**Wall-mounted braking resistor for motor drives**

**Who needs it and why**
- Builders of hoists, centrifuges and conveyors. When the drive slows the motor, energy flows back and must be turned into heat outside the control cabinet.

**Electrical duty**
- 15 ohm, within 10%, to suit the drive's brake chopper.
- The chopper works at about 750 V DC; the link can reach 840 V.
- Full braking, about 37 kW, for up to 10 s, once every 240 s.
- A volt-free contact, closed in normal duty, opens on overheating: 250 V AC, 2 A.

**Installation**
- Upright on a painted steel panel, which must be kept from the heat.
- Four M5 screws, 188 mm across and 500 mm high, are already in our customers' drilling plans.
- At most 250 mm wide, 200 mm deep and 610 mm high, over everything.
- At most 11 kg, so that one person can hang it.
- Two cables from below: 3 x 10 mm² (15 mm over the jacket) and 2 x 1.5 mm² (7 mm).

**Environment and safety**
- Plant rooms, -25 to 40 °C.
- IP21 for the whole unit; no opening may let a 12.5 mm probe in to live parts.
- 2,500 V AC for 60 s from the power circuit to earth.
- At most 0.1 ohm from the earth terminal to any metal panel.

**Service**
- Cleaning, retightening and a change of the heating parts with hand tools, the unit staying on the wall.

**Volume and making**
- 2,000 a year.
- We are an electrical equipment maker with sheet metal, machining, welding, winding and wiring shops. Outside firms supply castings, mouldings, ceramics, pressings, turned parts, plating and catalogue components.

# The design

**How much wire the pulse needs**

The pulse decides the wire. I aim slightly under 15 ohm, at 14.4. At 750 V that draws 52 A and 39 kW, so 10 s brings 390 kJ. Little of it leaves the wire in that time. The mean over 240 s is 390/240 = 1.6 kW.

I choose FeCrAl, 2.3 mm thick. Its section is 4.15 mm² and its resistivity 1.45 ohm mm²/m, so 14.4 ohm takes about 41 m, or 1.22 kg. At about 0.64 kJ/kg K the pulse warms it by 390/(1.22 x 0.64) = 500 K. A 2.0 mm wire of the same resistance would weigh only 0.70 kg and rise by about 870 K. It would end each pulse at around 1,000 °C, which leaves little for a fault. The thicker wire lets me rate the unit at 444 kJ a pulse and 1.85 kW mean, a margin over the brief.

Wound on a ceramic tube, the wire would have one side against ceramic all the way round. I wind it on a flat frame instead, where it touches ceramic only at the two edges: about 62 mm of each 238 mm turn. The rest hangs in the air. The wire has 0.30 m² of surface, so 1.85 kW is 0.62 W/cm².

**Fitting 41 m into the box**

At a pitch of 3.5 mm, a single frame would need 174 turns, or 609 mm of winding. That is the whole permitted height, with no room for terminals. Two frames one behind the other would be 2 x 115 = 230 mm deep, over the 200 mm allowed. So two frames of 87 turns stand side by side, 122 mm apart, in series. A link joins them at the top and both ends come out at the bottom.

The terminals go at the bottom too. Cables arrive there, and so does the cool air. At the top, their polyamide housings would sit in the outlet air and in sight of the windings, where I estimate nearly 200 °C.

A flat back plate on the wall would be simpler, but the customer's paint would then be one sheet away from the heat. I fold the chassis as a hat section, which leaves a duct 35.5 mm deep between its panel and the wall, open above and below.

**Holding wire that glows and grows**

Each frame has a 2 mm spine of ferritic stainless 430, which grows less than 304. Five steatite saddles ride on each edge. They butt, so the groove at each joint keeps its width. Their 1% firing scatter goes into at least 3.5 mm of play at the ends of the row.

A straight run of wire could buckle either way when hot, and inward is the earthed spine. So I wind each run as an arch 2.3 mm high; it then grows outward. The spine grows too: 361 mm between feet, say 240 K hotter than the panel, gives 0.9 mm. One of its flanges is slit from the spine over most of its width and gives by that much.

For 840 V I set myself 8 mm of air and 14 mm over surfaces. The tightest fixed gap is 8.7 mm, from the steel bands that end each winding to the panel. The bands stand 11 mm from the flanges; I estimate that about 8 mm remains after the saddles' scatter and the heat growth. Over the saddles the path is at least 15 mm.

Only welds join the hot live parts. A stainless strip takes each end 32 mm down from its band, so the bolted lug sits in the inlet air. From there, 4 mm² PTFE leads run to the terminals. A cordierite cap covers the front turns behind the cover's slots.

**Air in, fingers and drips out**

The cover has 10 x 30 mm slots: 156 in front, 45 in the top and 24 in each side. The floor has 23 more. Through the top slots alone, drips would reach the elements, and that part would be only IP20. A cover with a solid top would hold the hottest air in. So a roof of 1 mm sheet stands 45 to 55 mm above the slots and slopes to the front. Its front and sides leave about 197 cm² open, against 135 cm² of slots below it. Its back is shut, so that it turns no hot air onto the wall. A separate hood over the terminals also shields them from radiation.

The cover hangs by two forks on standoffs and is held by four M4 screws. It lifts 2 mm and comes forward, with the roof riveted to its top. The elements hang on eight studs, with the nuts at the front.

**The overheating contact**

A bought ceramic disc thermostat, rated 250 V and 2.5 A, opens at 240 °C. It hangs under a thin steel vane near the top, in the outlet air and between the windings. I estimate 195 °C there at 1.85 kW and 225 °C after a full rated pulse. Its leads lie in sight of the windings, so they are mica-glass insulated and clipped to the panel.

**Making 2,000 a year**

- Chassis, cover, floor and terminal tray are turret punched and folded from galvanised DX51D. One size of punch makes all the air slots. The webs between slots are 2.5 mm, more than the sheet's thickness. Cover and chassis are 1.5 mm; in 2 mm they would add about 1.5 kg and use up the mass margin.
- Roof, hood, gland plate, carriers, link, strips and thermostat bracket are laser cut; all but the flat strips are then folded. Inside radii equal the sheet's thickness.
- Saddles, 40,000 a year, are dry pressed and fired. That asks for a shape without undercuts along the pressing.
- Caps are extruded, fired and ground to length, so they have one section throughout.
- Bands, 8,000 a year, are stamped and formed on a multi-slide.
- Windings are wound round their own saddles, over shims that are drawn out afterwards.
- Bought: terminals, hat rail, M25 and M16 glands, thermostat, grommets, clips, warning sign and all fasteners.

**Order of assembly**

Studs, standoffs and earth bolt go into the chassis first, then the thermostat bracket, tray, loaded rail and floor. The thermostat and its leads follow while the panel is open. Each element is built on the bench: saddles and bands cemented, wire wound and welded, strip welded, cap fitted. The link joins the pair in a jig. The pair goes onto its studs, the power leads are bolted on, and the gland plate, hood and cover close the unit. Roof and warning sign are riveted to the cover beforehand.

**Check against the brief**

- Resistance: met by calculation, 14.4 ohm cold against 13.5 to 16.5. That leaves 6% below and 14% above for the wire's scatter and its rise when hot; every unit is measured.
- Pulse and mean power: the wire's rise is 500 K by calculation. Its running temperature, about 450 °C steady and 760 °C after a full rated pulse, is an estimate; to be tested in a heat run.
- Contact: the rating is met, 2.5 A against 2 A at 250 V. Staying closed in duty isn't shown: only about 15 K separates my estimate from the trip point, and the thermostat's own tolerance and the roof's effect come off that. Both must be worked in before the heat run; if too little is left, the bracket must move to cooler air.
- Heat on the wall panel: to be tested, once the buyer has told us what the paint stands.
- Wall screws: met, 188 x 500 mm, with forks below and round holes above.
- Size: met, 225 x 183 x 602 mm over roof and glands, against 250 x 200 x 610.
- Mass: met. Sheet parts 5.9, saddles 1.3, wire 1.2, carriers 0.8 and the rest 0.8 make about 10 kg, against 11.
- Cables: met. The glands take 10 to 17 mm and 5 to 9 mm, for jackets of 15 and 7 mm; the terminals take 10 mm² and 2.5 mm².
- Ambient range: to be tested, with the heat run at 40 °C. For -25 °C the data sheets of the bought parts must be checked.
- 12.5 mm probe: met. The slots are 10 mm wide. The larger openings, at the ends of the wall duct and under the roof, lead only into that duct and onto the slotted top.
- IP21: to be tested on the whole unit, hooded terminals included. By the drawing no vertical drip reaches a top slot: the slots cover 162 x 122.5 mm, and the roof, 225 x 147 mm, passes them by 31 mm at each side, 18 mm in front and 6 mm behind. Behind the roof, drips fall into the wall duct or beside it, where nothing is live. The roof will hold back some hot air, which my estimates leave out, so the heat run, the wall panel's heat and the contact's 15 K must be proved with it on.
- 2,500 V and earth bond: to be tested on every unit. The panels are unpainted, so screws and rivets bond them.
- Service: met. Cover off, the elements are open for cleaning, then eight nuts and two lug bolts free both elements. Two screws free the hood, behind which the terminal screws face the front.
- 2,000 a year: the processes suit it, but capacity isn't shown. The winding, welding and wiring hours per unit must be set against what the shops have.

Two weak spots remain. The cage reaches about 170 °C by estimate, too hot to touch. A hot-surface sign is riveted to the cover's front, below the slots, and the manual must call for a place out of reach, or a barrier that keeps hands off. This stays open until the buyer says whether the sites allow it. And if the chopper fails shorted, I estimate that the thermostat takes 16 s from warm and 38 s from cold to open, with the wire at 960 to 1,130 °C. The drive should watch for that fault as well. As it can't switch off a shorted chopper, the manual must require the thermostat's contact to drop the drive's line contactor, which must then stay out until reset by hand, because the thermostat closes again as it cools. Whether every customer fits such a contactor is still to be asked. A fault run must show that the cage contains the heat until the wire has cooled.

design.py (build123d, millimetres) builds the pieces and their assembly, and ends with product, the parts list, where each made piece names the folder of its shop programs. Its other words: bodies: what moves as one, the first standing still; joins: how the copies of a body hold; flexible: thin and springy; order: each copy with the way it comes from, and how far; stands: false if it is held, hung or bolted down; mounted: what a wall, door or bench holds; yearly: how many are made in a year; spec: the ratings, loads, sizes and flows of such a product; tools: tool points with their payload; harnesses: wires and cables with their ends, holds and runs, cut to length. Part 1 of 2:

FILE: design.py
"""Enclosed braking resistor: 15 ohm, 1.85 kW (37 kW for 12 s in 240 s), two wire-wound frames in series."""
from math import asin, cos, degrees, radians, sin, tan

from build123d import *


# Sheet; every inside bend radius is one thickness
THIN, THICK, HEAVY = 1, 1.5, 2
SLOT_L, SLOT_W, SLOT_PITCH, ROW_PITCH = 30, 10, 33, 12.5
M3, M4, M3_HOLE, M4_HOLE, RIVET_HOLE = 3, 4, 3.4, 4.5, 4.2
WIDE_HOLE = 5.5  # for M4 in cover and hood, where the scatter of several bends adds up
PLAY = 0.5  # on each side, where cover and hood slide on; their screws draw the sheet in

# Cover: its front lies on y = 0
WIDTH, DEPTH, HEIGHT, COVER_Z = 215, 171, 510, 37
COLUMNS, COLUMN_SLOTS, SLOT_MARGIN = 13, 12, 21
TOP_ROWS, ROW_SLOTS, FIRST_ROW = 10, 5, 17
SIDE_COLUMNS, SIDE_COLUMN_Y = 2, 159.5
NOTCH_W, NOTCH_Y, EAR_CHAMFER = 173, 141, 5
SCREW_Y, SCREW_INSET = 156, 11
SEAM = 3.5  # the sides end under the top's bends, with a relief at each front corner
LIP_H, LIP_Y, LIP_CHAMFER = 21, 6, 12
LIP_FORK, FORK_DROP, FORK_MOUTH, FORK_RAMP = 8, 2, 13, 8

# Roof above the top slots and warning sign in front, both riveted to the cover
ROOF_W, ROOF_H, ROOF_FRONT, ROOF_FALL, ROOF_LIP = 225, 55, 6, 10, 12
ROOF_WINDOW, ROOF_SILL, ROOF_FOOT_EDGE = 168, 135, 7  # its feet keep clear of the slots
ROOF_RIVET_X, ROOF_RIVET_Y = 90, (18, 130)
SIGN_W, SIGN_H, SIGN_Z, SIGN_PITCH = 84, 50, 45, 70

# Chassis: a hat section that leaves an air duct between panel and wall
PANEL_Y, WALL_Y, PANEL_W, CHASSIS_W, CHASSIS_H = 140, 177, 170, 204, 544
FIXING_PITCH, FIXING_HOLE, FORK_Z, FIXING_Z = 188, 7, 19, 519  # four M5 wall screws with washers
STANDOFF_D, STANDOFF_L = 7.1, 22  # clinched in the webs, they carry the cover

# Elements
ELEMENT_X, ELEMENT_Y, ELEMENT_Z = 61, 75, 356
CAP_W, CAP_D, CAP_L, CAP_R = 30, 16, 339, 1
CAP_WALL, CAP_PLAY, CAP_BORE, CAP_EDGE, SHELF_D = 2, 1, 3.6, 3.7, 9  # its shelves and their screws
WIRE, TURNS, PITCH, WRAP_R, SPAN = 2.3, 87, 3.5, 10.5, 86  # 20.7 m of FeCrAl, 7.2 ohm each
BELLY, TAIL_R, WELD_L = 6, 100, 12  # each run leaves its saddles 6 degrees outward
SADDLES, GROOVES, GROOVE_W, HEAD_D = 5, 19, 2.5, 2
STEM_W, STEM_D, SADDLE_SLOT, SLOT_FLOOR = 9, 22, 2.3, 13  # 15 of creepage to the carrier, at the joints too
SHOULDER, FLANGE_W, FLANGE_ROOT = 2.5, 22, 12
FOOT_W, FOOT_D, FOOT_H, FOOT_EDGE, FOOT_PITCH, FOOT_HOLE = 28, 14, 16, 5.5, 14, 5
BAND_W, BAND_Z, BAND_LEG, CEMENT_BED = 6, 156, 34, 0.15  # live, so set back from the earthed flanges
JOGGLE, JOGGLE_START, JOGGLE_END = 2, 2.5, 6
STRIP_W, STRIP_Y, STRIP_DROP, LINK_BOW = 12, 13, 32, 18
RING_L, RING_T, RING_TUBE, RING_BARREL = 14, 1, 5.6, 6  # ring lug DIN 46234 4-6

# Thermostat: in the outlet air, in sight of both windings
STAT_X, STAT_Y, STAT_Z = 10, 112, 485
BRACKET_W, BRACKET_D, BRACKET_H, BRACKET_EDGE = 40, 40, 22, 8
STAT_PITCH, STAT_EAR, STAT_CAP_H, STAT_BODY_H = 24, 0.9, 4.5, 13
STAT_TAB, STAT_BLADE, RECEPTACLE_L = 6, (6.3, 0.8, 9), 16

# Terminal space
HOOD_W, HOOD_Y, HOOD_Z, APRON_H, DRIP_LIP = 112, 75, 143, 80, 12
HOOD_LIP, HOOD_LIP_H, HOOD_SCREW_Y, HOOD_SCREW_Z, HOOD_STANDOFF_L = 18, 40, 86, 100, 6
FLARE_L, FLARE_W = 6, 2.5
TRAY_H, TRAY_Y, LEG_W, TOE_X, TOE_RIVET_X = 70, 77, 20, 67, 60
GROMMET_HOLE, GROMMET_BORE, GROMMET_LIP = 10, 7, 2  # sleeves and crimped ferrules pass
POWER_GROMMET_Y, SIGNAL_GROMMET_Y, GROMMET_Z = 96, 127, 134
RAIL_Z, RAIL_L, RAIL_D, RAIL_RIVETS = 98, 93, 7.5, (-40, 40)
POWER_W, SIGNAL_W, END_PLATE_W, STOP_W, TERMINAL_H, ENTRY_D = 10.2, 5.2, 2.2, 8, 47.7, 17.3
ENTRY_L, ENTRY_H, ENTRY_WALL = 8, 9, 0.4  # a ferrule's collar lies in the entry, its tube under the screw
EARTH_X, EARTH_Z, EARTH_WINDOW = -4, 131, 16
FLOOR_LIP, FLOOR_LIP_START, FLOOR_ROWS = 12, 6, 5
FLOOR_FLANGE_W, FLOOR_FLANGE_H, RELIEF = 163, 20, 1.5
FLOOR_RIVETS, FLOOR_RIVET_Z = (-65, 15, 65), 49
WINDOW_W, WINDOW_D, CLINCH_HOLE = 70, 28, 5.4
WELL_W, WELL_DROP, GLAND_PLATE_W, GLAND_PLATE_D, GLAND_SCREW_X = 76, 8.5, 126, 44, 56
GLAND_PLAY = 0.3  # gland holes M25 and M16, for cables of 3 x 10 and 2 x 1.5 mm2
POWER_GLAND = dict(x=-11.5, d=25, thread=8, flats=29, hexagon=6.5, high=27, bore=17, seal=10, nut=3.5)
SIGNAL_GLAND = dict(x=23, d=16, thread=6, flats=18, hexagon=5, high=21, bore=9, seal=5, nut=2.8)
WASHER_T, NUT_H, M3_WASHER_T, CONICAL_T = 0.9, 3.2, 0.8, 1

# Wiring
AMPS, STAT_AMPS = 11.1, 2.5  # rms in the resistor; the rating of the thermostat's contact
CLIP_D, CLIP_W, CLIP_T, CLIP_REACH, CLIP_HOLE = 5, 9, 0.5, 10, 4.3  # P-clip that grips a sleeve of 5.3
CLIP_Z, CLIP_PITCH = 405, 90  # three clips keep the thermostat's leads on the panel, away from the windings
CROSS_X, CROSS_Z, DROP_X, DROP_Z = 31, 162.5, 80, 143  # two lead them between hood and carrier
SLEEVE_TOP_Y, SLEEVE_TOP_Z, SLEEVE_FOOT_X = 131, 428, 40  # the two wires part at the sleeve's ends
LEAD_R, DRIP_LOOP, EARTH_LOOP, COLLAR_L = 10, 10, 16, 5
# Free lengths between crimps, clips and the sleeve's ends
EARTH_LEAD_L, TAB_TAIL_L, SIGNAL_TAIL_L = 55, 37, (38, 33)
NECK_L, CLIP_SLACK, CORNER_L, CROSS_L = 24.5, 0.2, 75, 60

# Worked out
SIDES = (-1, 1)
SADDLE_L = GROOVES * PITCH
FLANGE_Z = (CAP_L + CAP_PLAY) / 2
SEAT_Y, SEAT_Z = SPAN / 2 - SLOT_FLOOR, FLANGE_Z - HEAVY
WRAP_X, WRAP_Y = WRAP_R * cos(radians(BELLY)), SPAN / 2 + WRAP_R * sin(radians(BELLY))  # where a run begins
LEAD_ANGLE = degrees(asin(PITCH / 4 / (WRAP_X + WRAP_Y * tan(radians(BELLY)))))  # slant of the grooves
CROWN_R = WRAP_R + WIRE / 2  # the wire lies flush in its groove
BAND_R = CROWN_R + CEMENT_BED
LEG_X = BAND_R + THICK - JOGGLE  # outer face of a band's leg
LUG_Y = ELEMENT_Y + SPAN / 2 - STRIP_Y
CAP_BORES = [(s * (CAP_W / 2 - CAP_EDGE), CAP_EDGE - CAP_D) for s in SIDES]
FLANGE_X = FLANGE_W - HEAVY / 2
FLAT_W = FLANGE_W - 2 * HEAVY
FOOT_X, FOOT_Y, FOOT_Z = FLANGE_X - FOOT_W / 2, PANEL_Y - ELEMENT_Y, FLANGE_Z + FOOT_H - FOOT_EDGE
FOOT_HOLES = [(FOOT_X + s * FOOT_PITCH / 2, e * FOOT_Z) for e in SIDES for s in SIDES]
BRACKET_HOLES = [(s * (BRACKET_W / 2 - BRACKET_EDGE), BRACKET_H - BRACKET_EDGE) for s in SIDES]
TRAY_W, TRAY_Z = HOOD_W - 2 * (THIN + PLAY + HOOD_STANDOFF_L - THICK), HOOD_Z - THIN - TRAY_H
FLOOR_X, FLOOR_Y, FLOOR_Z = WIDTH / 2 - THICK - PLAY, THICK + PLAY, COVER_Z + HEAVY
LIP_X = FLOOR_X - PLAY  # a fork stays wholly on its standoff when the cover is pushed aside
RAIL_Y = PANEL_Y - THICK - RAIL_D
GLAND_Y, GLAND_Z = RAIL_Y - ENTRY_D, COVER_Z - THICK - WELL_DROP
ROW_W = 3 * POWER_W + 2 * SIGNAL_W + 2 * END_PLATE_W + STOP_W
PARTITION_X = 3 * POWER_W + END_PLATE_W - ROW_W / 2  # an end plate and an end stop part power from signal
EARTH_POLE, *POWER_POLES = [(i + 0.5) * POWER_W - ROW_W / 2 for i in range(3)]
SIGNAL_POLES = [ROW_W / 2 - END_PLATE_W - (i + 0.5) * SIGNAL_W for i in (1, 0)]
UP = (Align.CENTER, Align.CENTER, Align.MIN)
COVER_SCREWS = [COVER_Z + SCREW_INSET, COVER_Z + HEIGHT - SCREW_INSET]
ROOF_RIVETS = [(s * ROOF_RIVET_X, y) for s in SIDES for y in ROOF_RIVET_Y]
SIGN_RIVETS = [(s * SIGN_PITCH / 2, SIGN_Z) for s in SIDES]
CARRIER_STUDS = [(s * (ELEMENT_X - x), ELEMENT_Z + z) for s in SIDES for x, z in FOOT_HOLES]
BRACKET_RIVETS = [(STAT_X + x, STAT_Z + z) for x, z in BRACKET_HOLES]
TOE_RIVETS = [(s * TOE_RIVET_X, TRAY_Y + LEG_W / 2) for s in SIDES]
GLAND_SCREWS = [(s * GLAND_SCREW_X, GLAND_Y) for s in SIDES]
GROMMETS = [(-1, POWER_GROMMET_Y), (1, POWER_GROMMET_Y), (1, SIGNAL_GROMMET_Y)]
CLIP_Y, ENTRY_Z = PANEL_Y - CLIP_T - CLIP_D / 2, RAIL_Z + TERMINAL_H / 2 - ENTRY_L
# Clips: x and z of the lead, and the angle at which the stud lies from there
CLIP_SPOTS = [*[(STAT_X, CLIP_Z - i * CLIP_PITCH, 180) for i in range(3)], (CROSS_X, CROSS_Z, 90), (DROP_X, DROP_Z, 180)]
CLIP_STUDS = [(x + CLIP_REACH * cos(radians(a)), z + CLIP_REACH * sin(radians(a))) for x, z, a in CLIP_SPOTS]
# The way into a lip's fork, about the middle of its seat
FORK_WAY = [(y, s * wide / 2 - FORK_DROP) for s in SIDES for y, wide in
            [(0, LIP_FORK), (DEPTH - SCREW_Y - FORK_RAMP, LIP_FORK), (DEPTH - SCREW_Y, FORK_MOUTH)][::-s]]
# Middle lines of folded strips
BAND_LINE = [(BAND_R + THICK / 2, 0), (BAND_R + THICK / 2, -JOGGLE_START),
             (LEG_X - THICK / 2, -JOGGLE_END), (LEG_X - THICK / 2, -BAND_LEG)]
LINK_X = ELEMENT_X - LEG_X - THICK / 2
LINK_LINE = [(-LINK_X, STRIP_W / 2), (-LINK_X, THICK - STRIP_W / 2), (0, THICK - STRIP_W / 2 - LINK_BOW),
             (LINK_X, THICK - STRIP_W / 2), (LINK_X, STRIP_W / 2)]
WELL_LINE = [(s * x, z + THICK / 2) for s in SIDES for x, z in
             [(WELL_W / 2, 0), (WELL_W / 2 + WELL_DROP, WELL_DROP), (GLAND_PLATE_W / 2, WELL_DROP)][::s]]
EAR_LINE = [(s * (x + (HOOD_W - THIN) / 2), y) for s in SIDES for x, y in
            [(0, THIN / 2), (0, HOOD_LIP), (FLARE_W, HOOD_LIP + FLARE_L)][::s]]
ROOF_LINE = [(ROOF_RIVET_Y[0] + ROOF_FOOT_EDGE, THIN / 2), (THIN / 2 - ROOF_FRONT, THIN / 2),
             (THIN / 2 - ROOF_FRONT, ROOF_H - THIN / 2 - ROOF_FALL), (NOTCH_Y - THIN / 2, ROOF_H - THIN / 2),
             (NOTCH_Y - THIN / 2, THIN / 2), (ROOF_RIVET_Y[1] - ROOF_FOOT_EDGE, THIN / 2)]


def column(n):
    """Heights of the slots in the cover's column n; every second column lies half a pitch lower."""
    return [HEIGHT - SLOT_MARGIN - SLOT_L / 2 - (i + n % 2 / 2) * SLOT_PITCH for i in range(COLUMN_SLOTS)]


def slot_rows(rows):
    """Middles of the slots in a level panel; every second row is one slot shorter."""
    return [((i - (ROW_SLOTS - 1 - n % 2) / 2) * SLOT_PITCH, FIRST_ROW + n * ROW_PITCH)
            for n in range(rows) for i in range(ROW_SLOTS - n % 2)]


def folded(t, *points):
    """Section of a folded sheet from the corners of its middle line."""
    with BuildSketch() as section:
        with BuildLine():
            FilletPolyline(*points, radius=1.5 * t)
        trace(line_width=t)
    return section.sketch


def facing(y):
    """An upright plane that looks at the front."""
    return Plane.XZ.offset(-y)


def make_cover():
    m, x, top_x = THICK / 2, (WIDTH - THICK) / 2, LIP_X - 2 * THICK
    with BuildPart() as cover:
        with BuildSketch():  # front and sides
            add(folded(THICK, (-x, DEPTH), (-x, m), (x, m), (x, DEPTH)))
        extrude(amount=HEIGHT - SEAM)
        with BuildSketch(Plane.YZ):  # top
            add(folded(THICK, (m, HEIGHT - SEAM), (m, HEIGHT - m), (DEPTH, HEIGHT - m)))
        extrude(amount=top_x, both=True)
        with BuildPart() as lip:  # tucked inside the side
            with BuildSketch(facing(DEPTH)):
                add(folded(THICK, (top_x - THICK, HEIGHT - m), (LIP_X - m, HEIGHT - m), (LIP_X - m, HEIGHT - LIP_H)))
            extrude(amount=DEPTH - LIP_Y)
            chamfer(lip.edges().filter_by(Axis.X).group_by(Axis.Z)[0].sort_by(Axis.Y)[0], LIP_CHAMFER)
            with BuildSketch(Plane.YZ):  # this fork rides up over the upper standoff and drops onto it
                with Locations((SCREW_Y, HEIGHT - SCREW_INSET)):
                    Polygon(*FORK_WAY, align=None)
                    with Locations((0, -FORK_DROP / 2)):
                        SlotCenterToCenter(FORK_DROP, LIP_FORK, rotation=90)
            extrude(amount=WIDTH, mode=Mode.SUBTRACT)
        mirror(lip.part, Plane.YZ)
        with BuildSketch(Plane.XY.offset(HEIGHT)):
            with Locations(slot_rows(TOP_ROWS)):
                Rectangle(SLOT_L, SLOT_W)
            with Locations((0, DEPTH)):  # mouth of the wall duct, between two ears
                Rectangle(NOTCH_W, 2 * (DEPTH - NOTCH_Y))
                with GridLocations(NOTCH_W, 0, 2, 1):
                    RegularPolygon(EAR_CHAMFER, 4)
            with Locations(ROOF_RIVETS):
                Circle(RIVET_HOLE / 2)
        extrude(amount=-THICK, mode=Mode.SUBTRACT)
        with BuildSketch(facing(THICK)):
            with Locations(SIGN_RIVETS):
                Circle(RIVET_HOLE / 2)
            with Locations([((n - COLUMNS // 2) * ROW_PITCH, z) for n in range(COLUMNS) for z in column(n)]):
                Rectangle(SLOT_W, SLOT_L)
        extrude(amount=THICK, mode=Mode.SUBTRACT)
        with BuildSketch(Plane.YZ):
            with Locations([(SIDE_COLUMN_Y - n * ROW_PITCH, z) for n in range(SIDE_COLUMNS) for z in column(n)]):
                Rectangle(SLOT_W, SLOT_L)
            with Locations((SCREW_Y, SCREW_INSET), (SCREW_Y, HEIGHT - SCREW_INSET)):
                Circle(WIDE_HOLE / 2)
        extrude(amount=WIDTH, both=True, mode=Mode.SUBTRACT)
    return cover.part


def make_roof():
    """Sheds drips to the front; its back is shut, so that it turns no hot air onto the wall"""
    with BuildPart() as roof:
        with BuildSketch(Plane.YZ):
            add(folded(THIN, *ROOF_LINE))
        extrude(amount=ROOF_W / 2, both=True)
        with BuildSketch():  # leaves two legs in front, and a sill behind the last slots
            with Locations((0, ROOF_SILL)):
                Rectangle(ROOF_WINDOW, DEPTH, align=(Align.CENTER, Align.MAX))
        extrude(amount=ROOF_H - ROOF_FALL - ROOF_LIP, mode=Mode.SUBTRACT)
        with BuildSketch():
            with Locations(ROOF_RIVETS):
                Circle(RIVET_HOLE / 2)
        extrude(amount=THIN, mode=Mode.SUBTRACT)
    return roof.part


def make_chassis():
    m, web = THICK / 2, (PANEL_W - THICK) / 2
    with BuildPart() as chassis:
        with BuildSketch():
            add(folded(THICK, (0, PANEL_Y + m), (web, PANEL_Y + m), (web, WALL_Y - m), (CHASSIS_W / 2, WALL_Y - m)))
        extrude(amount=CHASSIS_H)
        with BuildSketch(Plane.YZ):
            with Locations([(SCREW_Y, z) for z in COVER_SCREWS]):
                Circle(STANDOFF_D / 2)
        extrude(amount=PANEL_W, mode=Mode.SUBTRACT)
        with BuildSketch(facing(WALL_Y)):
            with Locations((FIXING_PITCH / 2, 0)):  # the fork drops over a wall screw
                SlotCenterToCenter(2 * FORK_Z, FIXING_HOLE, rotation=90)
            with Locations((FIXING_PITCH / 2, FIXING_Z)):
                Circle(FIXING_HOLE / 2)
        extrude(amount=THICK, mode=Mode.SUBTRACT)
        mirror(about=Plane.YZ)
        with BuildSketch(facing(PANEL_Y)):
            with Locations([(x, RAIL_Z) for x in RAIL_RIVETS], [(x, FLOOR_RIVET_Z) for x in FLOOR_RIVETS], BRACKET_RIVETS):
                Circle(RIVET_HOLE / 2)
            with Locations((EARTH_X, EARTH_Z)):
                Circle(M4_HOLE / 2)
            with Locations(CARRIER_STUDS, CLIP_STUDS):
                Circle(M4 / 2)
        extrude(amount=-THICK, mode=Mode.SUBTRACT)
    return chassis.part


def make_bottom_plate():
    """Air inlet, with a window for the cables; its lips steady the cover"""
    m, edge = HEAVY / 2, FLOOR_X - 2 * HEAVY
    with BuildPart() as plate:
        with BuildSketch(Plane.YZ):
            add(folded(HEAVY, (FLOOR_Y + m, FLOOR_LIP), (FLOOR_Y + m, m), (DEPTH, m)))
        extrude(amount=edge - RELIEF)
        with BuildSketch(facing(DEPTH)):
            add(folded(HEAVY, (0, m), (FLOOR_X - m, m), (FLOOR_X - m, FLOOR_LIP)))
        extrude(amount=DEPTH - FLOOR_Y - FLOOR_LIP_START)
        with BuildSketch():  # what is left shuts the channel beside the chassis
            with Locations((0, PANEL_Y - 2 * HEAVY - RELIEF), (edge - RELIEF, PANEL_Y)):
                Rectangle(NOTCH_W / 2, DEPTH, align=Align.MIN)
        extrude(amount=FLOOR_LIP, mode=Mode.SUBTRACT)
        with BuildSketch(Plane.YZ):
            add(folded(HEAVY, (GLAND_Y, m), (PANEL_Y - m, m), (PANEL_Y - m, FLOOR_FLANGE_H)))
        extrude(amount=FLOOR_FLANGE_W / 2)
        mirror(about=Plane.YZ)
        with BuildSketch():
            with Locations(slot_rows(FLOOR_ROWS)):
                Rectangle(SLOT_L, SLOT_W)
            with Locations(TOE_RIVETS):
                Circle(RIVET_HOLE / 2)
            with Locations(GLAND_SCREWS):
                Circle(CLINCH_HOLE / 2)
            with Locations((0, GLAND_Y)):
                Rectangle(WINDOW_W, WINDOW_D)
        extrude(amount=HEAVY, mode=Mode.SUBTRACT)
        with BuildSketch(facing(PANEL_Y)):
            with Locations([(x, FLOOR_RIVET_Z - COVER_Z) for x in FLOOR_RIVETS]):
                Circle(RIVET_HOLE / 2)
        extrude(amount=HEAVY, mode=Mode.SUBTRACT)
    return plate.part


def make_gland_plate():
    """Its well gives the cores room to spread, and it comes off with the cables"""
    with BuildPart() as plate:
        with BuildSketch(Plane.XZ):
            add(folded(THICK, *WELL_LINE))
        extrude(amount=GLAND_PLATE_D / 2, both=True)
        with GridLocations(2 * GLAND_SCREW_X, 0, 2, 1):
            Hole(M4_HOLE / 2)
        for gland in (POWER_GLAND, SIGNAL_GLAND):
            with Locations((gland["x"], 0)):
                Hole((gland["d"] + GLAND_PLAY) / 2)
    return plate.part


def make_terminal_tray():
    """Back and cheeks of the terminal box, on two legs that brace the bottom plate"""
    x, m, front, sole = (TRAY_W - THICK) / 2, THICK / 2, TRAY_Y - PANEL_Y, FLOOR_Z - TRAY_Z
    with BuildPart() as tray:
        with BuildSketch():
            add(folded(THICK, (0, -m), (x, -m), (x, front)))
        extrude(amount=TRAY_H)
        with BuildSketch(facing(front + LEG_W)):
            add(folded(THICK, (x, 0), (x, sole + m), (TOE_X, sole + m)))
        extrude(amount=LEG_W)
        with BuildSketch(Plane.YZ):
            with Locations((HOOD_SCREW_Y - PANEL_Y, HOOD_SCREW_Z - TRAY_Z)):
                Circle(STANDOFF_D / 2)
        extrude(amount=TRAY_W, mode=Mode.SUBTRACT)
        mirror(about=Plane.YZ)
        with BuildSketch(facing(0)):
            with Locations([(x, RAIL_Z - TRAY_Z) for x in RAIL_RIVETS]):
                Circle(RIVET_HOLE / 2)
            with Locations((EARTH_X, EARTH_Z - TRAY_Z)):
                Circle(EARTH_WINDOW / 2)
        extrude(amount=THICK, mode=Mode.SUBTRACT)
        with Locations([side(s, TRAY_W / 2, y - PANEL_Y, GROMMET_Z - TRAY_Z) for s, y in GROMMETS]):
            Hole(GROMMET_HOLE / 2, THICK)
        with Locations([(x, y - PANEL_Y) for x, y in TOE_RIVETS]):
            Hole(RIVET_HOLE / 2)
    return tray.part


def make_terminal_hood():
    m, back = THIN / 2, PANEL_Y - HOOD_Y - THIN / 2
    with BuildPart() as hood:
        with BuildSketch(Plane.YZ):  # apron, roof and drip lip
            add(folded(THIN, (m, -APRON_H), (m, -m), (back, -m), (back, DRIP_LIP)))
        extrude(amount=HOOD_W / 2, both=True)
        with BuildSketch(facing(THIN)):  # bend reliefs
            with Locations([(s * HOOD_W / 2, HOOD_SCREW_Z - HOOD_Z) for s in SIDES]):
                Rectangle(2 * (2 * THIN + RELIEF), HOOD_LIP_H + 2 * RELIEF)
        extrude(amount=THIN, mode=Mode.SUBTRACT)
        with BuildSketch(Plane.XY.offset(HOOD_SCREW_Z - HOOD_Z)):  # flared ears over the tray's cheeks
            add(folded(THIN, *EAR_LINE))
        extrude(amount=HOOD_LIP_H / 2, both=True)
        with BuildSketch(Plane.YZ):
            with Locations((HOOD_SCREW_Y - HOOD_Y, HOOD_SCREW_Z - HOOD_Z)):
                Circle(WIDE_HOLE / 2)
        extrude(amount=HOOD_W, both=True, mode=Mode.SUBTRACT)
    return hood.part


def make_carrier():
    """Spine of an element; the flange at each end has a foot behind and a shelf for the cap in front"""
    m, z, edge, tip = HEAVY / 2, FLANGE_Z + HEAVY / 2, SEAT_Y + SHOULDER, -SPAN / 2 - CAP_D
    inner, heel = FLANGE_X - FLAT_W, FOOT_Y - FOOT_D
    with BuildPart() as carrier:
        Box(HEAVY, 2 * SEAT_Y, SEAT_Z, align=UP)
        with BuildSketch(Plane.XZ):
            add(folded(HEAVY, (0, SEAT_Z - HEAVY), (0, z), (FLANGE_X, z)))
            split(bisect_by=Plane.ZX.offset(SEAT_Z))
        extrude(amount=edge, both=True)
        with BuildSketch(Plane.XY.offset(FLANGE_Z)):
            Polygon((FLANGE_X, heel), (inner, heel), (inner, tip + SHELF_D), (-CAP_W / 2, tip + SHELF_D),
                    (-CAP_W / 2, tip), (CAP_W / 2, tip), (CAP_W / 2, -edge), (FLANGE_X, -edge), align=None)
        extrude(amount=HEAVY)
        with Locations([(x, y - SPAN / 2) for x, y in CAP_BORES]):
            Hole(M3 / 2)
        with BuildSketch(Plane.YZ.offset(FOOT_X)):
            add(folded(HEAVY, (heel, z), (FOOT_Y - m, z), (FOOT_Y - m, FLANGE_Z + FOOT_H)))
        extrude(amount=FOOT_W / 2, both=True)
        mirror(about=Plane.XY)
        # Slit from the spine, one flange is a leaf that gives as the hot spine grows by 1.
        with Locations((-m, FLANGE_ROOT - edge, SEAT_Z)):
            Box(2 * HEAVY, 2 * edge - FLANGE_ROOT, FOOT_H, align=Align.MIN, mode=Mode.SUBTRACT)
        with BuildSketch(facing(FOOT_Y)):
            with Locations(FOOT_HOLES):
                Circle(FOOT_HOLE / 2)
        extrude(amount=HEAVY, mode=Mode.SUBTRACT)
    return carrier.part


def make_saddle():
    """Steatite rider whose slanting grooves space the turns; turned over, they lie half a pitch on"""
    slant = Rot(0, -LEAD_ANGLE, 90)
    with BuildPart() as groove:
        with BuildSketch(Plane.XZ):
            with Locations((CROWN_R + WIRE, 0)):
                SlotOverall(4 * WIRE, GROOVE_W)
        revolve(axis=Axis.Z)
    with BuildPart() as saddle:
        with BuildSketch(Plane.XY.offset(-PITCH)):  # head
            with Locations((0, CROWN_R)):
                SlotOverall(4 * CROWN_R, 2 * CROWN_R, rotation=90)
            split(bisect_by=facing(HEAD_D))
        extrude(amount=SADDLE_L + 2 * PITCH)
        with Locations([Pos(0, 0, (i + 1 / 4) * PITCH) * slant for i in range(GROOVES + 1)]):
            add(groove.part, mode=Mode.SUBTRACT)
        with BuildSketch(Plane.XY.offset(-PITCH)):  # stem, slotted for the carrier's edge
            Rectangle(STEM_W, STEM_D, align=(Align.CENTER, Align.MIN))
            with Locations((0, SLOT_FLOOR)):
                Rectangle(SADDLE_SLOT, STEM_D, align=(Align.CENTER, Align.MIN), mode=Mode.SUBTRACT)
        extrude(amount=SADDLE_L + 2 * PITCH)
        # Neighbours butt, so the groove at a joint keeps its width and the scatter of firing goes to the row's ends.
        split(bisect_by=Plane(slant))
        split(bisect_by=Plane(Pos(0, 0, SADDLE_L) * slant), keep=Keep.BOTTOM)
    return saddle.part


def winding_path():
    """Every run is an arch, wound over shims that are then drawn out, so hot wire grows away from the spine."""
    slant, rise = radians(LEAD_ANGLE), 2 * WRAP_X * sin(radians(LEAD_ANGLE))
    x, out = WRAP_X * cos(slant), tan(radians(BELLY))
    first = PITCH / 4 - TURNS * PITCH / 2
    corners = [Vector(s * (-1) ** i * x, -(-1) ** i * WRAP_Y, first + (i * PITCH + s * rise) / 2)
               for i in range(2 * TURNS - 1) for s in SIDES]
    tails = [Vector(s * out * cos(slant), 1, s * out * sin(slant)) for s in SIDES]
    with BuildLine() as path:
        heading = -tails[0]
        for a, b in zip(corners, corners[1:]):
            heading = TangentArc(a, b, tangent=heading) % 1
        for s, start, way in zip(SIDES, (corners[0], corners[-1]), tails):  # each end slopes away to a band's leg
            knee = start + way * ((LEG_X + WIRE / 2 - x) / abs(way.X))
            FilletPolyline(start, knee, (knee.X, SPAN / 2 - BAND_LEG + WELD_L, s * BAND_Z), radius=TAIL_R)
    return path.wire()


def make_winding():
    path = winding_path()
    with BuildPart() as winding:
        with BuildSketch(Plane(path @ 0, z_dir=path % 0)):
            Circle(WIRE / 2)
        sweep(path=path)
    return winding.part


def make_terminal_band():
    """Slid along an end saddle before winding; its joggled legs catch behind the head"""
    with BuildPart() as band:
        with BuildSketch():
            Circle(BAND_R + THICK)
            Circle(BAND_R, mode=Mode.SUBTRACT)
            split(bisect_by=Plane.ZX)
            add(folded(THICK, *BAND_LINE))
            mirror(about=Plane.YZ)
        extrude(amount=BAND_W / 2, both=True)
    return band.part


def make_lead_strip():
    """Welded to a lower band, it takes the bolted joint down into the inlet air"""
    with BuildPart() as strip:
        with BuildSketch():
            Circle(STRIP_W / 2)
            Rectangle(STRIP_W, STRIP_DROP + BAND_W / 2, align=(Align.CENTER, Align.MIN))
        extrude(amount=THICK)
        Hole(M4_HOLE / 2)
    return strip.part


def make_edge_cap():
    """Guards the live turns behind the front slots. It stands clear of them, on the tips of four screws."""
    with BuildPart() as cap:
        with BuildSketch():
            RectangleRounded(CAP_W, 2 * CAP_D, CAP_R)
            Circle(CAP_W / 2 - CAP_WALL, mode=Mode.SUBTRACT)
            split(bisect_by=Plane.XZ)
            with Locations(CAP_BORES):
                Circle(CAP_BORE / 2, mode=Mode.SUBTRACT)
        extrude(amount=CAP_L)
    return cap.part


def make_series_link():
    """Welded to the upper bands of both elements; its bow takes up its growth"""
    with BuildPart() as link:
        with BuildSketch():
            add(folded(THICK, *LINK_LINE))
        extrude(amount=BAND_W / 2, both=True)
    return link.part


def make_thermostat_bracket():
    """A thin vane that follows the windings' heat and keeps drips off the switch under it"""
    m = THIN / 2
    with BuildPart() as bracket:
        with BuildSketch(Plane.YZ):
            add(folded(THIN, (-BRACKET_D, m), (-m, m), (-m, BRACKET_H)))
        extrude(amount=BRACKET_W / 2, both=True)
        with Locations([(s * STAT_PITCH / 2, STAT_Y - PANEL_Y) for s in SIDES]):
            Hole(M3_HOLE / 2)
        with Locations([front(x, 0, z) for x, z in BRACKET_HOLES]):
            Hole(RIVET_HOLE / 2)
    return bracket.part


# Bought parts
def make_rail():
    """IEC 60715 hat rail 35 x 7.5, unslotted, supplied cut and drilled; its face lies on z = 0."""
    with BuildPart() as rail:
        with BuildSketch(Plane.YZ):
            Rectangle(35, 1, align=(Align.CENTER, Align.MAX))
            Rectangle(27, RAIL_D, align=(Align.CENTER, Align.MAX))
            Rectangle(25, RAIL_D - 1, align=(Align.CENTER, Align.MAX), mode=Mode.SUBTRACT)
        extrude(amount=RAIL_L / 2, both=True)
        with Locations([(x, 0) for x in RAIL_RIVETS]):
            Hole(RIVET_HOLE / 2)
    return rail.part


def rail_block(width):
    """A body whose foot grips an IEC 60715 rail."""
    with BuildPart() as block:
        with Locations((0, 0, -5.5)):
            Box(width, TERMINAL_H, 37, align=UP)
            Box(width, 32, 5.5, align=UP, mode=Mode.SUBTRACT)
        with Locations((0, 0, -1.2)):
            Box(width, 35.2, 1.2, align=UP, mode=Mode.SUBTRACT)
    return block.part


def terminal_body(width):
    with BuildPart() as body:
        add(rail_block(width))
        Box(width, 33.4, 42, align=UP)
    return body.part


def make_end_plate():
    """Shuts the open side of the last terminal."""
    return terminal_body(END_PLATE_W)


def make_terminal(width):
    with BuildPart() as terminal:
        add(terminal_body(width))
        with Locations([(0, s * TERMINAL_H / 2, ENTRY_D) for s in SIDES]):  # wire entries
            Box(width - 2 * ENTRY_WALL, 2 * ENTRY_L, ENTRY_H, mode=Mode.SUBTRACT)
        with Locations([(0, s * 11, 42) for s in SIDES]):  # screw wells
            Hole(0.3 * width, 8)
    return terminal.part


def make_end_stop():
    with BuildPart() as stop:
        add(rail_block(STOP_W))
        with Locations(stop.faces().sort_by(Axis.Z)[-1]):  # well of the clamp screw
            Hole(2.5, 8)
    return stop.part


def make_gland(d, thread, flats, hexagon, high, bore, seal, **_):
    """EN 62444 gland, tightened to the thinnest cable; body, seal and cap nut are one piece"""
    with BuildPart() as gland:
        Cylinder(0.48 * flats, high, align=UP)
        fillet(gland.edges().sort_by(Axis.Z)[-1], 0.15 * flats)
        with BuildSketch(Plane.XY, Plane.XY.offset(hexagon + 2)):
            RegularPolygon(flats / 2, 6, major_radius=False)
        extrude(amount=hexagon)
        with Locations((0, 0, -thread)):
            Cylinder(d / 2, thread, align=UP)
            Cylinder(bore / 2, thread + high - hexagon, align=UP, mode=Mode.SUBTRACT)
        Hole(seal / 2)
    return gland.part


def make_nut(d, flats, high):
    with BuildPart() as nut:
        with BuildSketch():
            RegularPolygon(flats / 2, 6, major_radius=False)
            Circle(d / 2, mode=Mode.SUBTRACT)
        extrude(amount=high)
    return nut.part


def make_locknut(d, flats, nut, **_):
    return make_nut(d, flats + 1, nut)


def make_sign():
    with BuildPart() as sign:
        with BuildSketch():
            RectangleRounded(SIGN_W, SIGN_H, 3)
            with GridLocations(SIGN_PITCH, 0, 2, 1):
                Circle(RIVET_HOLE / 2, mode=Mode.SUBTRACT)
        extrude(amount=THIN)
    return sign.part


def make_grommet():
    with BuildPart() as grommet:
        with Locations((0, 0, 0), (0, 0, -THICK - GROMMET_LIP)):
            Cylinder(GROMMET_HOLE / 2 + GROMMET_LIP, GROMMET_LIP, align=UP)
        Cylinder(GROMMET_HOLE / 2, 2 * THICK)
        Hole(GROMMET_BORE / 2)
    return grommet.part


def make_thermostat_cap():
    with BuildPart() as cap:
        with BuildSketch():
            SlotCenterToCenter(STAT_PITCH, 8, rotation=90)
            with GridLocations(0, STAT_PITCH, 1, 2):
                Circle(M3_HOLE / 2, mode=Mode.SUBTRACT)
        extrude(amount=STAT_EAR)
        Cylinder(8.1, STAT_CAP_H, align=UP)
    return cap.part


def make_thermostat():
    with BuildPart() as thermostat:
        with Locations((0, 0, STAT_CAP_H)):
            Cylinder(7.5, STAT_BODY_H - STAT_CAP_H, align=UP)
        with Locations([(0, s * STAT_TAB, STAT_BODY_H) for s in SIDES]):
            Box(*STAT_BLADE, align=UP)
    return thermostat.part


def make_receptacle():
    """Sleeved push-on for a 6.3 x 0.8 tab (IEC 61210)."""
    with BuildPart() as receptacle:
        with BuildSketch():
            RectangleRounded(9, 4, 1.5)
        extrude(amount=RECEPTACLE_L)
        wide, thick, long = STAT_BLADE
        Box(wide, thick - 0.04, long, align=UP, mode=Mode.SUBTRACT)  # its rolled springs grip the tab
    return receptacle.part


def make_ring_lug():
    with BuildPart() as lug:
        with BuildSketch():
            Circle(4)
            Rectangle(RING_L - RING_BARREL + RING_T, RING_TUBE - 2 * RING_T, align=(Align.MIN, Align.CENTER))
            Circle(2.15, mode=Mode.SUBTRACT)
        extrude(amount=RING_T)
        with BuildSketch(Plane.YZ.offset(RING_L)):
            with Locations((0, RING_TUBE / 2)):
                Circle(RING_TUBE / 2)
                Circle(RING_TUBE / 2 - RING_T, mode=Mode.SUBTRACT)
        extrude(amount=-RING_BARREL)
    return lug.part


def make_lead_clip():
    """P-clip as its nut draws it shut, with both legs as one"""
    with BuildPart() as clip:
        with BuildSketch():
            Circle(CLIP_W / 2)
            Rectangle(CLIP_REACH, CLIP_W, align=(Align.MAX, Align.CENTER))
        extrude(amount=2 * CLIP_T)
        Hole(CLIP_HOLE / 2)
        with Locations(front(-CLIP_REACH, 0, CLIP_D / 2 + CLIP_T)):
            Cylinder(CLIP_D / 2 + CLIP_T, CLIP_W)
            Hole(CLIP_D / 2)
    return clip.part


def make_screw(d, length):
    head, high = {M3: (5.6, 2.4), M4: (8, 3.1)}[d]
    with BuildPart() as screw:
        Cylinder(head / 2, high, align=UP)
        fillet(screw.edges().sort_by(Axis.Z)[-1], high / 2)
        with Locations((0, 0, -length)):
            Cylinder(d / 2, length, align=UP)
        with Locations([Pos(0, 0, high) * Rot(0, 0, a) for a in (0, 90)]):
            Box(d, d / 4, high, mode=Mode.SUBTRACT)
    return screw.part


def make_spring_washer(d, across, thick):
    """Pressed flat, without its split"""
    with BuildPart() as washer:
        Cylinder(across / 2, thick, align=UP)
        Hole((d + 0.1) / 2)
    return washer.part


def make_conical_washer():
    """DIN 6796, pressed flat"""
    with BuildPart() as washer:
        Cylinder(4.5, CONICAL_T, align=UP)
        Hole(2.15)
    return washer.part


def make_stud():
    """Self-clinching, without the head that sinks flush into the sheet"""
    with BuildPart() as stud:
        Cylinder(M4 / 2, 10, align=UP)
        chamfer(stud.edges().sort_by(Axis.Z)[-1], 0.5)
    return stud.part


def make_clinch_nut():
    with BuildPart() as nut:
        Cylinder(3.95, 2, align=UP)
        Cylinder(CLINCH_HOLE / 2, 1.8)
        Hole(M4 / 2)
    return nut.part


def make_standoff(length):
    """Self-clinching, without the head that sinks flush into the sheet"""
    with BuildPart() as standoff:
        Cylinder(STANDOFF_D / 2, length, align=UP)
        Hole(M4 / 2)
    return standoff.part


def make_rivet(grip):
    with BuildPart() as rivet:
        with BuildSketch(Plane.XZ):
            with BuildLine():
                Polyline((3.5, 0), (2, 0), (2, -grip / 2), (0, -grip / 2), (0, 2.4))
                TangentArc((0, 2.4), (3.5, 0), tangent=(1, 0))
            make_face()
        revolve(axis=Axis.Z)
        mirror(about=Plane.XY.offset(-grip / 2))
    return rivet.part


# Places
def front(x, y, z):
    return Pos(x, y, z) * Rot(90, 0, 0)


def side(s, x, y, z):
    return Pos(s * x, y, z) * Rot(0, 90 * s, 0)

FLIP = Rot(180, 0, 0)
# The right element is turned over, so that all flanges point inward, away from the leads.
ELEMENTS = [Pos(s * ELEMENT_X, ELEMENT_Y, ELEMENT_Z) * Rot(0, 90 + 90 * s, 0) for s in SIDES]
EDGES = [Pos(0, -SPAN / 2, 0), Pos(0, SPAN / 2, 0) * FLIP]
SADDLE_PLACES = [edge * Pos(0, 0, (i - SADDLES / 2) * SADDLE_L) for edge in EDGES for i in range(SADDLES)]
BANDS = [Pos(s * ELEMENT_X, ELEMENT_Y + SPAN / 2, ELEMENT_Z + e * BAND_Z) for s in SIDES for e in SIDES]
CAPS = [Pos(at.position) * EDGES[0] for at in ELEMENTS]
CAP_SCREWS = [at * Rot(0, a, 0) * Pos(x, y, FLANGE_Z + HEAVY) for at in CAPS for a in (180, 0) for x, y in CAP_BORES]
# A ring lug turns in a plane parallel to spine and cover, so it keeps its clearance at any angle.
STRIPS = [side(s, ELEMENT_X + LEG_X, LUG_Y, ELEMENT_Z - BAND_Z - STRIP_DROP) * Rot(0, 0, 90 * s) for s in SIDES]
LEAD_LUGS = [at * Pos(0, 0, THICK) * Rot(0, 0, -90) for at in STRIPS]
EARTH = front(EARTH_X, PANEL_Y, EARTH_Z)
EARTH_LUG = EARTH * Pos(0, 0, NUT_H) * Rot(0, 0, 180)
STAT = Pos(STAT_X, STAT_Y, STAT_Z) * FLIP * Rot(0, 0, -90)
STAT_EARS = [STAT * Pos(0, s * STAT_PITCH / 2, 0) for s in SIDES]
RECEPTACLES = [STAT * Pos(0, s * STAT_TAB, STAT_BODY_H) for s in SIDES]
CLIPS = [front(x, PANEL_Y, z) * Rot(0, 0, a) * Pos(CLIP_REACH, 0, 0) for x, z, a in CLIP_SPOTS]
NUT_SEATS = [*[front(x, PANEL_Y - HEAVY, z) for x, z in CARRIER_STUDS], EARTH_LUG * Pos(0, 0, RING_T)]

if __name__ == "__main__":
    carrier, saddle, winding, band = make_carrier(), make_saddle(), make_winding(), make_terminal_band()
    screw, small_screw, nut = make_screw(M4, 8), make_screw(M3, 8), make_nut(M4, 7, NUT_H)
    standoff, hood_standoff = make_standoff(STANDOFF_L), make_standoff(HOOD_STANDOFF_L)
    washer, small_washer = make_spring_washer(M4, 7.6, WASHER_T), make_spring_washer(M3, 6.2, M3_WASHER_T)
    rivet = make_rivet(THICK + HEAVY)
    assembly = Compound(children=[
        Location() * make_chassis(),  # Chassis-1
        Pos(0, 0, COVER_Z) * make_cover(),  # Cover-1
        Pos(0, 0, COVER_Z + HEIGHT) * make_roof(),  # Roof-1
        Pos(0, 0, COVER_Z) * make_bottom_plate(),  # Bottom plate-1
        Pos(0, GLAND_Y, GLAND_Z) * make_gland_plate(),  # Gland plate-1
        Pos(0, PANEL_Y, TRAY_Z) * make_terminal_tray(),  # Terminal tray-1
        Pos(0, HOOD_Y, HOOD_Z) * make_terminal_hood(),  # Terminal hood-1
        *[at * carrier for at in ELEMENTS],  # Carrier
        *[at * place * saddle for at in ELEMENTS for place in SADDLE_PLACES],  # Saddle
        *[at * winding for at in ELEMENTS],  # Resistor winding
        *[at * band for at in BANDS],  # Terminal band
        *[at * Pos(0, 0, -FLANGE_Z) * make_edge_cap() for at in CAPS],  # Edge cap
        *[at * small_screw for at in CAP_SCREWS],  # Edge cap screw
        Pos(0, LUG_Y, ELEMENT_Z + BAND_Z) * make_series_link(),  # Series link-1
        *[at * make_lead_strip() for at in STRIPS],  # Lead strip
        *[at * make_ring_lug() for at in LEAD_LUGS + [EARTH_LUG]],  # Ring lug
        *[at * Pos(0, 0, RING_T) * make_screw(M4, 10) for at in LEAD_LUGS],  # Lug screw
        *[at * FLIP * make_conical_washer() for at in STRIPS],  # Conical washer
        *[at * washer for at in NUT_SEATS],  # Spring washer
        *[at * Pos(0, 0, WASHER_T) * nut for at in NUT_SEATS],  # Nut
        *[at * FLIP * Pos(0, 0, CONICAL_T) * nut for at in STRIPS],  # Nut
        EARTH * FLIP * Pos(0, 0, THICK) * make_screw(M4, 12),  # Earth screw-1
        EARTH * nut,  # Nut-12
        Pos(STAT_X, PANEL_Y, STAT_Z) * make_thermostat_bracket(),  # Thermostat bracket-1
        STAT * make_thermostat(),  # Thermostat-1
        STAT * make_thermostat_cap(),  # Thermostat cap-1
        *[at * Pos(0, 0, STAT_EAR) * small_screw for at in STAT_EARS],  # Thermostat screw
        *[at * FLIP * Pos(0, 0, THIN) * small_washer for at in STAT_EARS],  # Thermostat washer
        *[at * FLIP * Pos(0, 0, THIN + M3_WASHER_T) * make_nut(M3, 5.5, 2.4) for at in STAT_EARS],  # Thermostat nut
        *[at * make_receptacle() for at in RECEPTACLES],  # Receptacle
        *[at * make_lead_clip() for at in CLIPS],  # Lead clip
        *[at * Pos(0, 0, -THICK) * make_stud() for at in CLIPS],  # Clip stud
        *[at * Pos(0, 0, 2 * CLIP_T) * washer for at in CLIPS],  # Clip washer
        *[at * Pos(0, 0, 2 * CLIP_T + WASHER_T) * nut for at in CLIPS],  # Clip nut
        front(0, RAIL_Y, RAIL_Z) * make_rail(),  # Rail-1
        front(EARTH_POLE, RAIL_Y, RAIL_Z) * make_terminal(POWER_W),  # Earth terminal-1
        *[front(x, RAIL_Y, RAIL_Z) * make_terminal(POWER_W) for x in POWER_POLES],  # Power terminal
        *[front(x, RAIL_Y, RAIL_Z) * make_terminal(SIGNAL_W) for x in SIGNAL_POLES],  # Signal terminal
        *[front(x - END_PLATE_W / 2, RAIL_Y, RAIL_Z) * make_end_plate() for x in (PARTITION_X, ROW_W / 2)],  # End plate
        *[front(s * (ROW_W + STOP_W) / 2, RAIL_Y, RAIL_Z) * make_end_stop() for s in SIDES],  # End stop
        front(PARTITION_X + STOP_W / 2, RAIL_Y, RAIL_Z) * make_end_stop(),  # End stop-3
        *[side(s, TRAY_W / 2, y, GROMMET_Z) * make_grommet() for s, y in GROMMETS],  # Grommet
        Pos(POWER_GLAND["x"], GLAND_Y, GLAND_Z) * FLIP * make_gland(**POWER_GLAND),  # Power gland-1
        Pos(SIGNAL_GLAND["x"], GLAND_Y, GLAND_Z) * FLIP * make_gland(**SIGNAL_GLAND),  # Signal gland-1
        Pos(POWER_GLAND["x"], GLAND_Y, GLAND_Z + THICK) * make_locknut(**POWER_GLAND),  # Power locknut-1
        Pos(SIGNAL_GLAND["x"], GLAND_Y, GLAND_Z + THICK) * make_locknut(**SIGNAL_GLAND),  # Signal locknut-1
        *[Pos(x, y, FLOOR_Z) * make_clinch_nut() for x, y in GLAND_SCREWS],  # Clinch nut
        *[Pos(x, y, COVER_Z - THICK) * FLIP * screw for x, y in GLAND_SCREWS],  # Gland plate screw
        *[front(x, PANEL_Y - THICK - THIN, RAIL_Z) * make_rivet(2 * THICK + THIN) for x in RAIL_RIVETS],  # Rail rivet
        *[front(x, PANEL_Y - HEAVY, FLOOR_RIVET_Z) * rivet for x in FLOOR_RIVETS],  # Plate rivet
        *[Pos(x, y, FLOOR_Z + THICK) * rivet for x, y in TOE_RIVETS],  # Leg rivet
        *[front(x, PANEL_Y - THIN, z) * make_rivet(THICK + THIN) for x, z in BRACKET_RIVETS],  # Bracket rivet
        *[front(x, PANEL_Y + THICK, z) * make_stud() for x, z in CARRIER_STUDS],  # Carrier stud
        *[side(s, TRAY_W / 2 - THICK, HOOD_SCREW_Y, HOOD_SCREW_Z) * hood_standoff for s in SIDES],  # Hood standoff
        *[side(s, HOOD_W / 2, HOOD_SCREW_Y, HOOD_SCREW_Z) * screw for s in SIDES],  # Hood screw
        *[side(s, PANEL_W / 2 - THICK, SCREW_Y, z) * standoff for s in SIDES for z in COVER_SCREWS],  # Standoff
        *[side(s, WIDTH / 2, SCREW_Y, z) * screw for s in SIDES for z in COVER_SCREWS],  # Cover screw
        front(0, 0, COVER_Z + SIGN_Z) * make_sign(),  # Warning sign-1
        *[Pos(x, y, COVER_Z + HEIGHT + THIN) * make_rivet(THICK + THIN) for x, y in ROOF_RIVETS],  # Roof rivet
        *[front(x, -THIN, COVER_Z + z) * make_rivet(THICK + THIN) for x, z in SIGN_RIVETS],  # Sign rivet
    ])

LEFT, RIGHT, FRONT, BACK, BELOW, ABOVE = [-1, 0, 0], [1, 0, 0], [0, -1, 0], [0, 1, 0], [0, 0, -1], [0, 0, 1]


def put(piece, numbers, way, travel):
    return {"put": [f"{piece}-{n}" for n in numbers], "from": way, "travel": travel}


def end_saddles(n):
    """The rear saddles of element n that carry its bands: {saddle: band}."""
    last = 2 * SADDLES * n
    return dict(zip((last - SADDLES + 1, last)[::SIDES[n - 1]], (2 * n - 1, 2 * n)))


def element_steps(n):
    first, ends = 2 * SADDLES * (n - 1) + 1, end_saddles(n)
    rear = [f"@end {k}" if k in ends else f"Saddle-{k}" for k in range(first + SADDLES, first + 2 * SADDLES)]
    return [
        *[{"group": f"end {k}", "steps": [{"put": [f"Saddle-{k}"]}, put("Terminal band", [band], way, 20)]}
          for (k, band), way in zip(ends.items(), (BELOW, ABOVE))],
        {"group": f"element {n}", "steps": [
            {"put": [f"Carrier-{n}"]}, *[put("Saddle", [first + i], FRONT, 60) for i in range(SADDLES)],
            *[{"put": [copy], "from": BACK, "travel": 60} for copy in rear],
            {"put": [f"Resistor winding-{n}"], "in_place": "wound"},
            put("Lead strip", [n], (LEFT, RIGHT)[n - 1], 20), put("Edge cap", [n], FRONT, 30),
            put("Edge cap screw", [4 * n - 3, 4 * n - 2], BELOW, 30), put("Edge cap screw", [4 * n - 1, 4 * n], ABOVE, 30)]}]


def element_joins(n):
    # Wire ends, strip and link are TIG welded to the bands. The glue is refractory silicate cement, which
    # holds the saddles for winding, fills their end play and touches no wire
    lower, upper = f"Terminal band-{2 * n - 1}", f"Terminal band-{2 * n}"
    return [*[[f"Resistor winding-{n}", band, "weld"] for band in (lower, upper)],
            [f"Lead strip-{n}", lower, "weld"], ["Series link-1", upper, "weld"],
            *[[f"Terminal band-{band}", f"Saddle-{k}", "glue"] for k, band in end_saddles(n).items()],
            *[[f"Saddle-{2 * SADDLES * n - i}", f"Carrier-{n}", "glue"] for i in range(2 * SADDLES)],
            [f"Edge cap-{n}", f"Carrier-{n}", "glue"]]  # at its foot only, against rattling


# The terminals read PE, R1, R2, T1, T2 from the left. The installer's two cables come through the glands to their
# lower entries and are no part of the unit. All strands are nickel-plated copper, and all ends are crimped.
POWER_WIRE = "4 mm2 {} PTFE 1000 V"  # 260 C; a pulse of 50 A for 12 s warms it by 16 K
SIGNAL_WIRE = "0.75 mm2 white mica-glass"  # 450 C, as it lies in sight of the windings
SLEEVE = "grey sleeve"  # braided glass fibre, its ends bound with glass-cloth tape; nylon and heat shrink would melt


def ferrule_end(terminal, pole):
    """In the upper entry of a terminal."""
    return {"on": terminal, "by": "ferrule", "at": [pole, GLAND_Y, ENTRY_Z], "out": ABOVE}


def ring_end(on, n, lug):
    mouth = lug * Pos(RING_L, 0, RING_TUBE / 2)
    return {"on": on, "drawn": f"Ring lug-{n}", "by": "ring M4", "at": list(mouth.position),
            "out": list(lug.x_axis.direction), "row": list(lug.z_axis.direction)}


def tab_end(n):
    mouth = RECEPTACLES[n - 1] * Pos(0, 0, RECEPTACLE_L)
    return {"on": "Thermostat-1", "drawn": f"Receptacle-{n}", "by": "spade 6.3", "at": list(mouth.position), "out": BELOW}


def dressed_run(first, last, start, y, *inside):
    """A sleeved lead, bent by hand: it hangs lowest outside the hood, then climbs to pass squarely through its grommet."""
    s, low = SIDES[start[0] > 0], GROMMET_Z - DRIP_LOOP
    way = FilletPolyline(tuple(start), (s * DROP_X, start[1], low), (s * (HOOD_W / 2 + DRIP_LOOP), y, low),
                         (s * HOOD_W / 2, y, GROMMET_Z), *inside, radius=LEAD_R)
    steps = round(3 * way.length / LEAD_R)
    points = [list(way @ (i / steps)) for i in range(2, steps - 1)]
    return {"via": [first, round(way.length), *points, last], "cover": SLEEVE, "dressed": True}


def earth_lead():
    """Its loop lets the ferrule lift out of the terminal while the lug stays bolted."""
    loop = [EARTH_POLE - EARTH_LOOP, (GLAND_Y + RAIL_Y) / 2, EARTH_Z]
    return {"name": "Earth lead", "after": "Nut-9",
            "ends": {"bolt": ring_end("Earth screw-1", 3, EARTH_LUG), "PE": ferrule_end("Earth terminal-1", EARTH_POLE)},
            "runs": [["bolt", EARTH_LEAD_L, loop, "PE"]],
            "wires": [["PE", "bolt.1", "PE.1", POWER_WIRE.format("green-yellow")]]}


def power_lead(n):
    """Stiff, and too short to reach winding or cover, it is carried by its lug, its grommet and its terminal."""
    s, pole, net = SIDES[n - 1], POWER_POLES[n - 1], f"R{n}"
    lug = ring_end(f"Lead strip-{n}", n, LEAD_LUGS[n - 1])
    inside = [(pole + s * POWER_W / 2, POWER_GROMMET_Y, GROMMET_Z),  # in front of the other terminals' wires
              (pole, GLAND_Y, GROMMET_Z), (pole, GLAND_Y, ENTRY_Z + COLLAR_L)]
    return {"name": f"Power lead {net}", "after": f"Nut-{9 + n}",
            "ends": {"strip": lug, net: ferrule_end(f"Power terminal-{n}", pole)},
            "runs": [dressed_run("strip", net, lug["at"], POWER_GROMMET_Y, *inside)],
            "wires": [[net, "strip.1", f"{net}.1", POWER_WIRE.format("black"), AMPS]]}


def thermostat_leads():
    """Two like wires in one sleeve, as the contact has no polarity; laid before the elements are hung."""
    span, foot = CLIP_PITCH + CLIP_SLACK, (SLEEVE_FOOT_X, SIGNAL_GROMMET_Y, GROMMET_Z)
    trunk = ["top", NECK_L, "clip1", span, "clip2", span, "clip3", CORNER_L, "clip4", CROSS_L, "clip5"]
    return {"name": "Thermostat leads", "after": "Receptacle-1",
            "ends": {**{f"tab{n}": tab_end(n) for n in (1, 2)},
                     **{f"T{n}": ferrule_end(f"Signal terminal-{n}", pole) for n, pole in enumerate(SIGNAL_POLES, 1)}},
            "holds": {"top": {"at": [STAT_X, SLEEVE_TOP_Y, SLEEVE_TOP_Z], "along": [0, 0.6, -0.8]},
                      **{f"clip{n}": {"by": f"Lead clip-{n}", "at": [x, CLIP_Y, z], "along": RIGHT if a == 90 else BELOW,
                                      "after": f"Clip nut-{n}"} for n, (x, z, a) in enumerate(CLIP_SPOTS, 1)},
                      "foot": {"at": list(foot), "along": LEFT}},
            "runs": [*[[f"tab{n}", TAB_TAIL_L, "top"] for n in (1, 2)], {"via": trunk, "cover": SLEEVE},
                     dressed_run("clip5", "foot", (DROP_X, CLIP_Y, DROP_Z), SIGNAL_GROMMET_Y, foot),
                     *[["foot", length, f"T{n}"] for n, length in enumerate(SIGNAL_TAIL_L, 1)]],
            "wires": [[f"T{n}", f"tab{n}.1", f"T{n}.1", SIGNAL_WIRE, STAT_AMPS] for n in (1, 2)]}


def gland_pieces(name, d, thread, nut, **_):
    unit = {"bought": f"brass cable gland M{d} x 1.5, IP68", "material": "brass", "finish": "nickel"}
    screwed = {"d": d, "pitch": 1.5, "from": [0, 0, 0]}
    return {f"{name} gland": {**unit, "threads": [{**screwed, "male": True, "to": [0, 0, -thread]}]},
            f"{name} locknut": {**unit, "bought": f"brass gland locknut M{d} x 1.5",
                                "threads": [{**screwed, "male": False, "to": [0, 0, nut]}]}}


GALVANISED = {"material": "galvanised steel DX51D", "finish": "zinc steel"}
STAINLESS = {"material": "stainless steel 304", "finish": "stainless steel"}
FERRITIC = {**STAINLESS, "material": "stainless steel 430"}  # it grows less with heat
SPRING_WASHER = {"bought": "spring lock washer M4, DIN 127 B, 4.1 x 7.6 x 0.9", **STAINLESS}
POLYAMIDE = {"material": "PA6-GF30 V0", "finish": "light grey plastic"}
# Its bracket reaches about 195 C at the rating and 225 C after a full pulse. It opens the drive's line contactor.
THERMOSTAT = "half-inch ceramic disc thermostat with fixed bracket, 240 C, opens when hot, 250 V 2.5 A"
CLIP_NUMBERS = range(1, len(CLIPS) + 1)
ROW = ["End stop-1", "Earth terminal-1", "Power terminal-1", "Power terminal-2", "End plate-1", "End stop-3",
       "Signal terminal-1", "Signal terminal-2", "End plate-2", "End stop-2"]

product = {
    "name": "Enclosed braking resistor",
    "yearly": 2000,
    "pieces": {
        "Chassis": {"folder": "chassis", **GALVANISED},
        "Cover": {"folder": "cover", **GALVANISED},
        "Roof": {"folder": "roof", **GALVANISED},
        "Bottom plate": {"folder": "bottom_plate", **GALVANISED},
        "Gland plate": {"folder": "gland_plate", **GALVANISED},
        "Terminal tray": {"folder": "terminal_tray", **GALVANISED},
        "Terminal hood": {"folder": "terminal_hood", **GALVANISED},
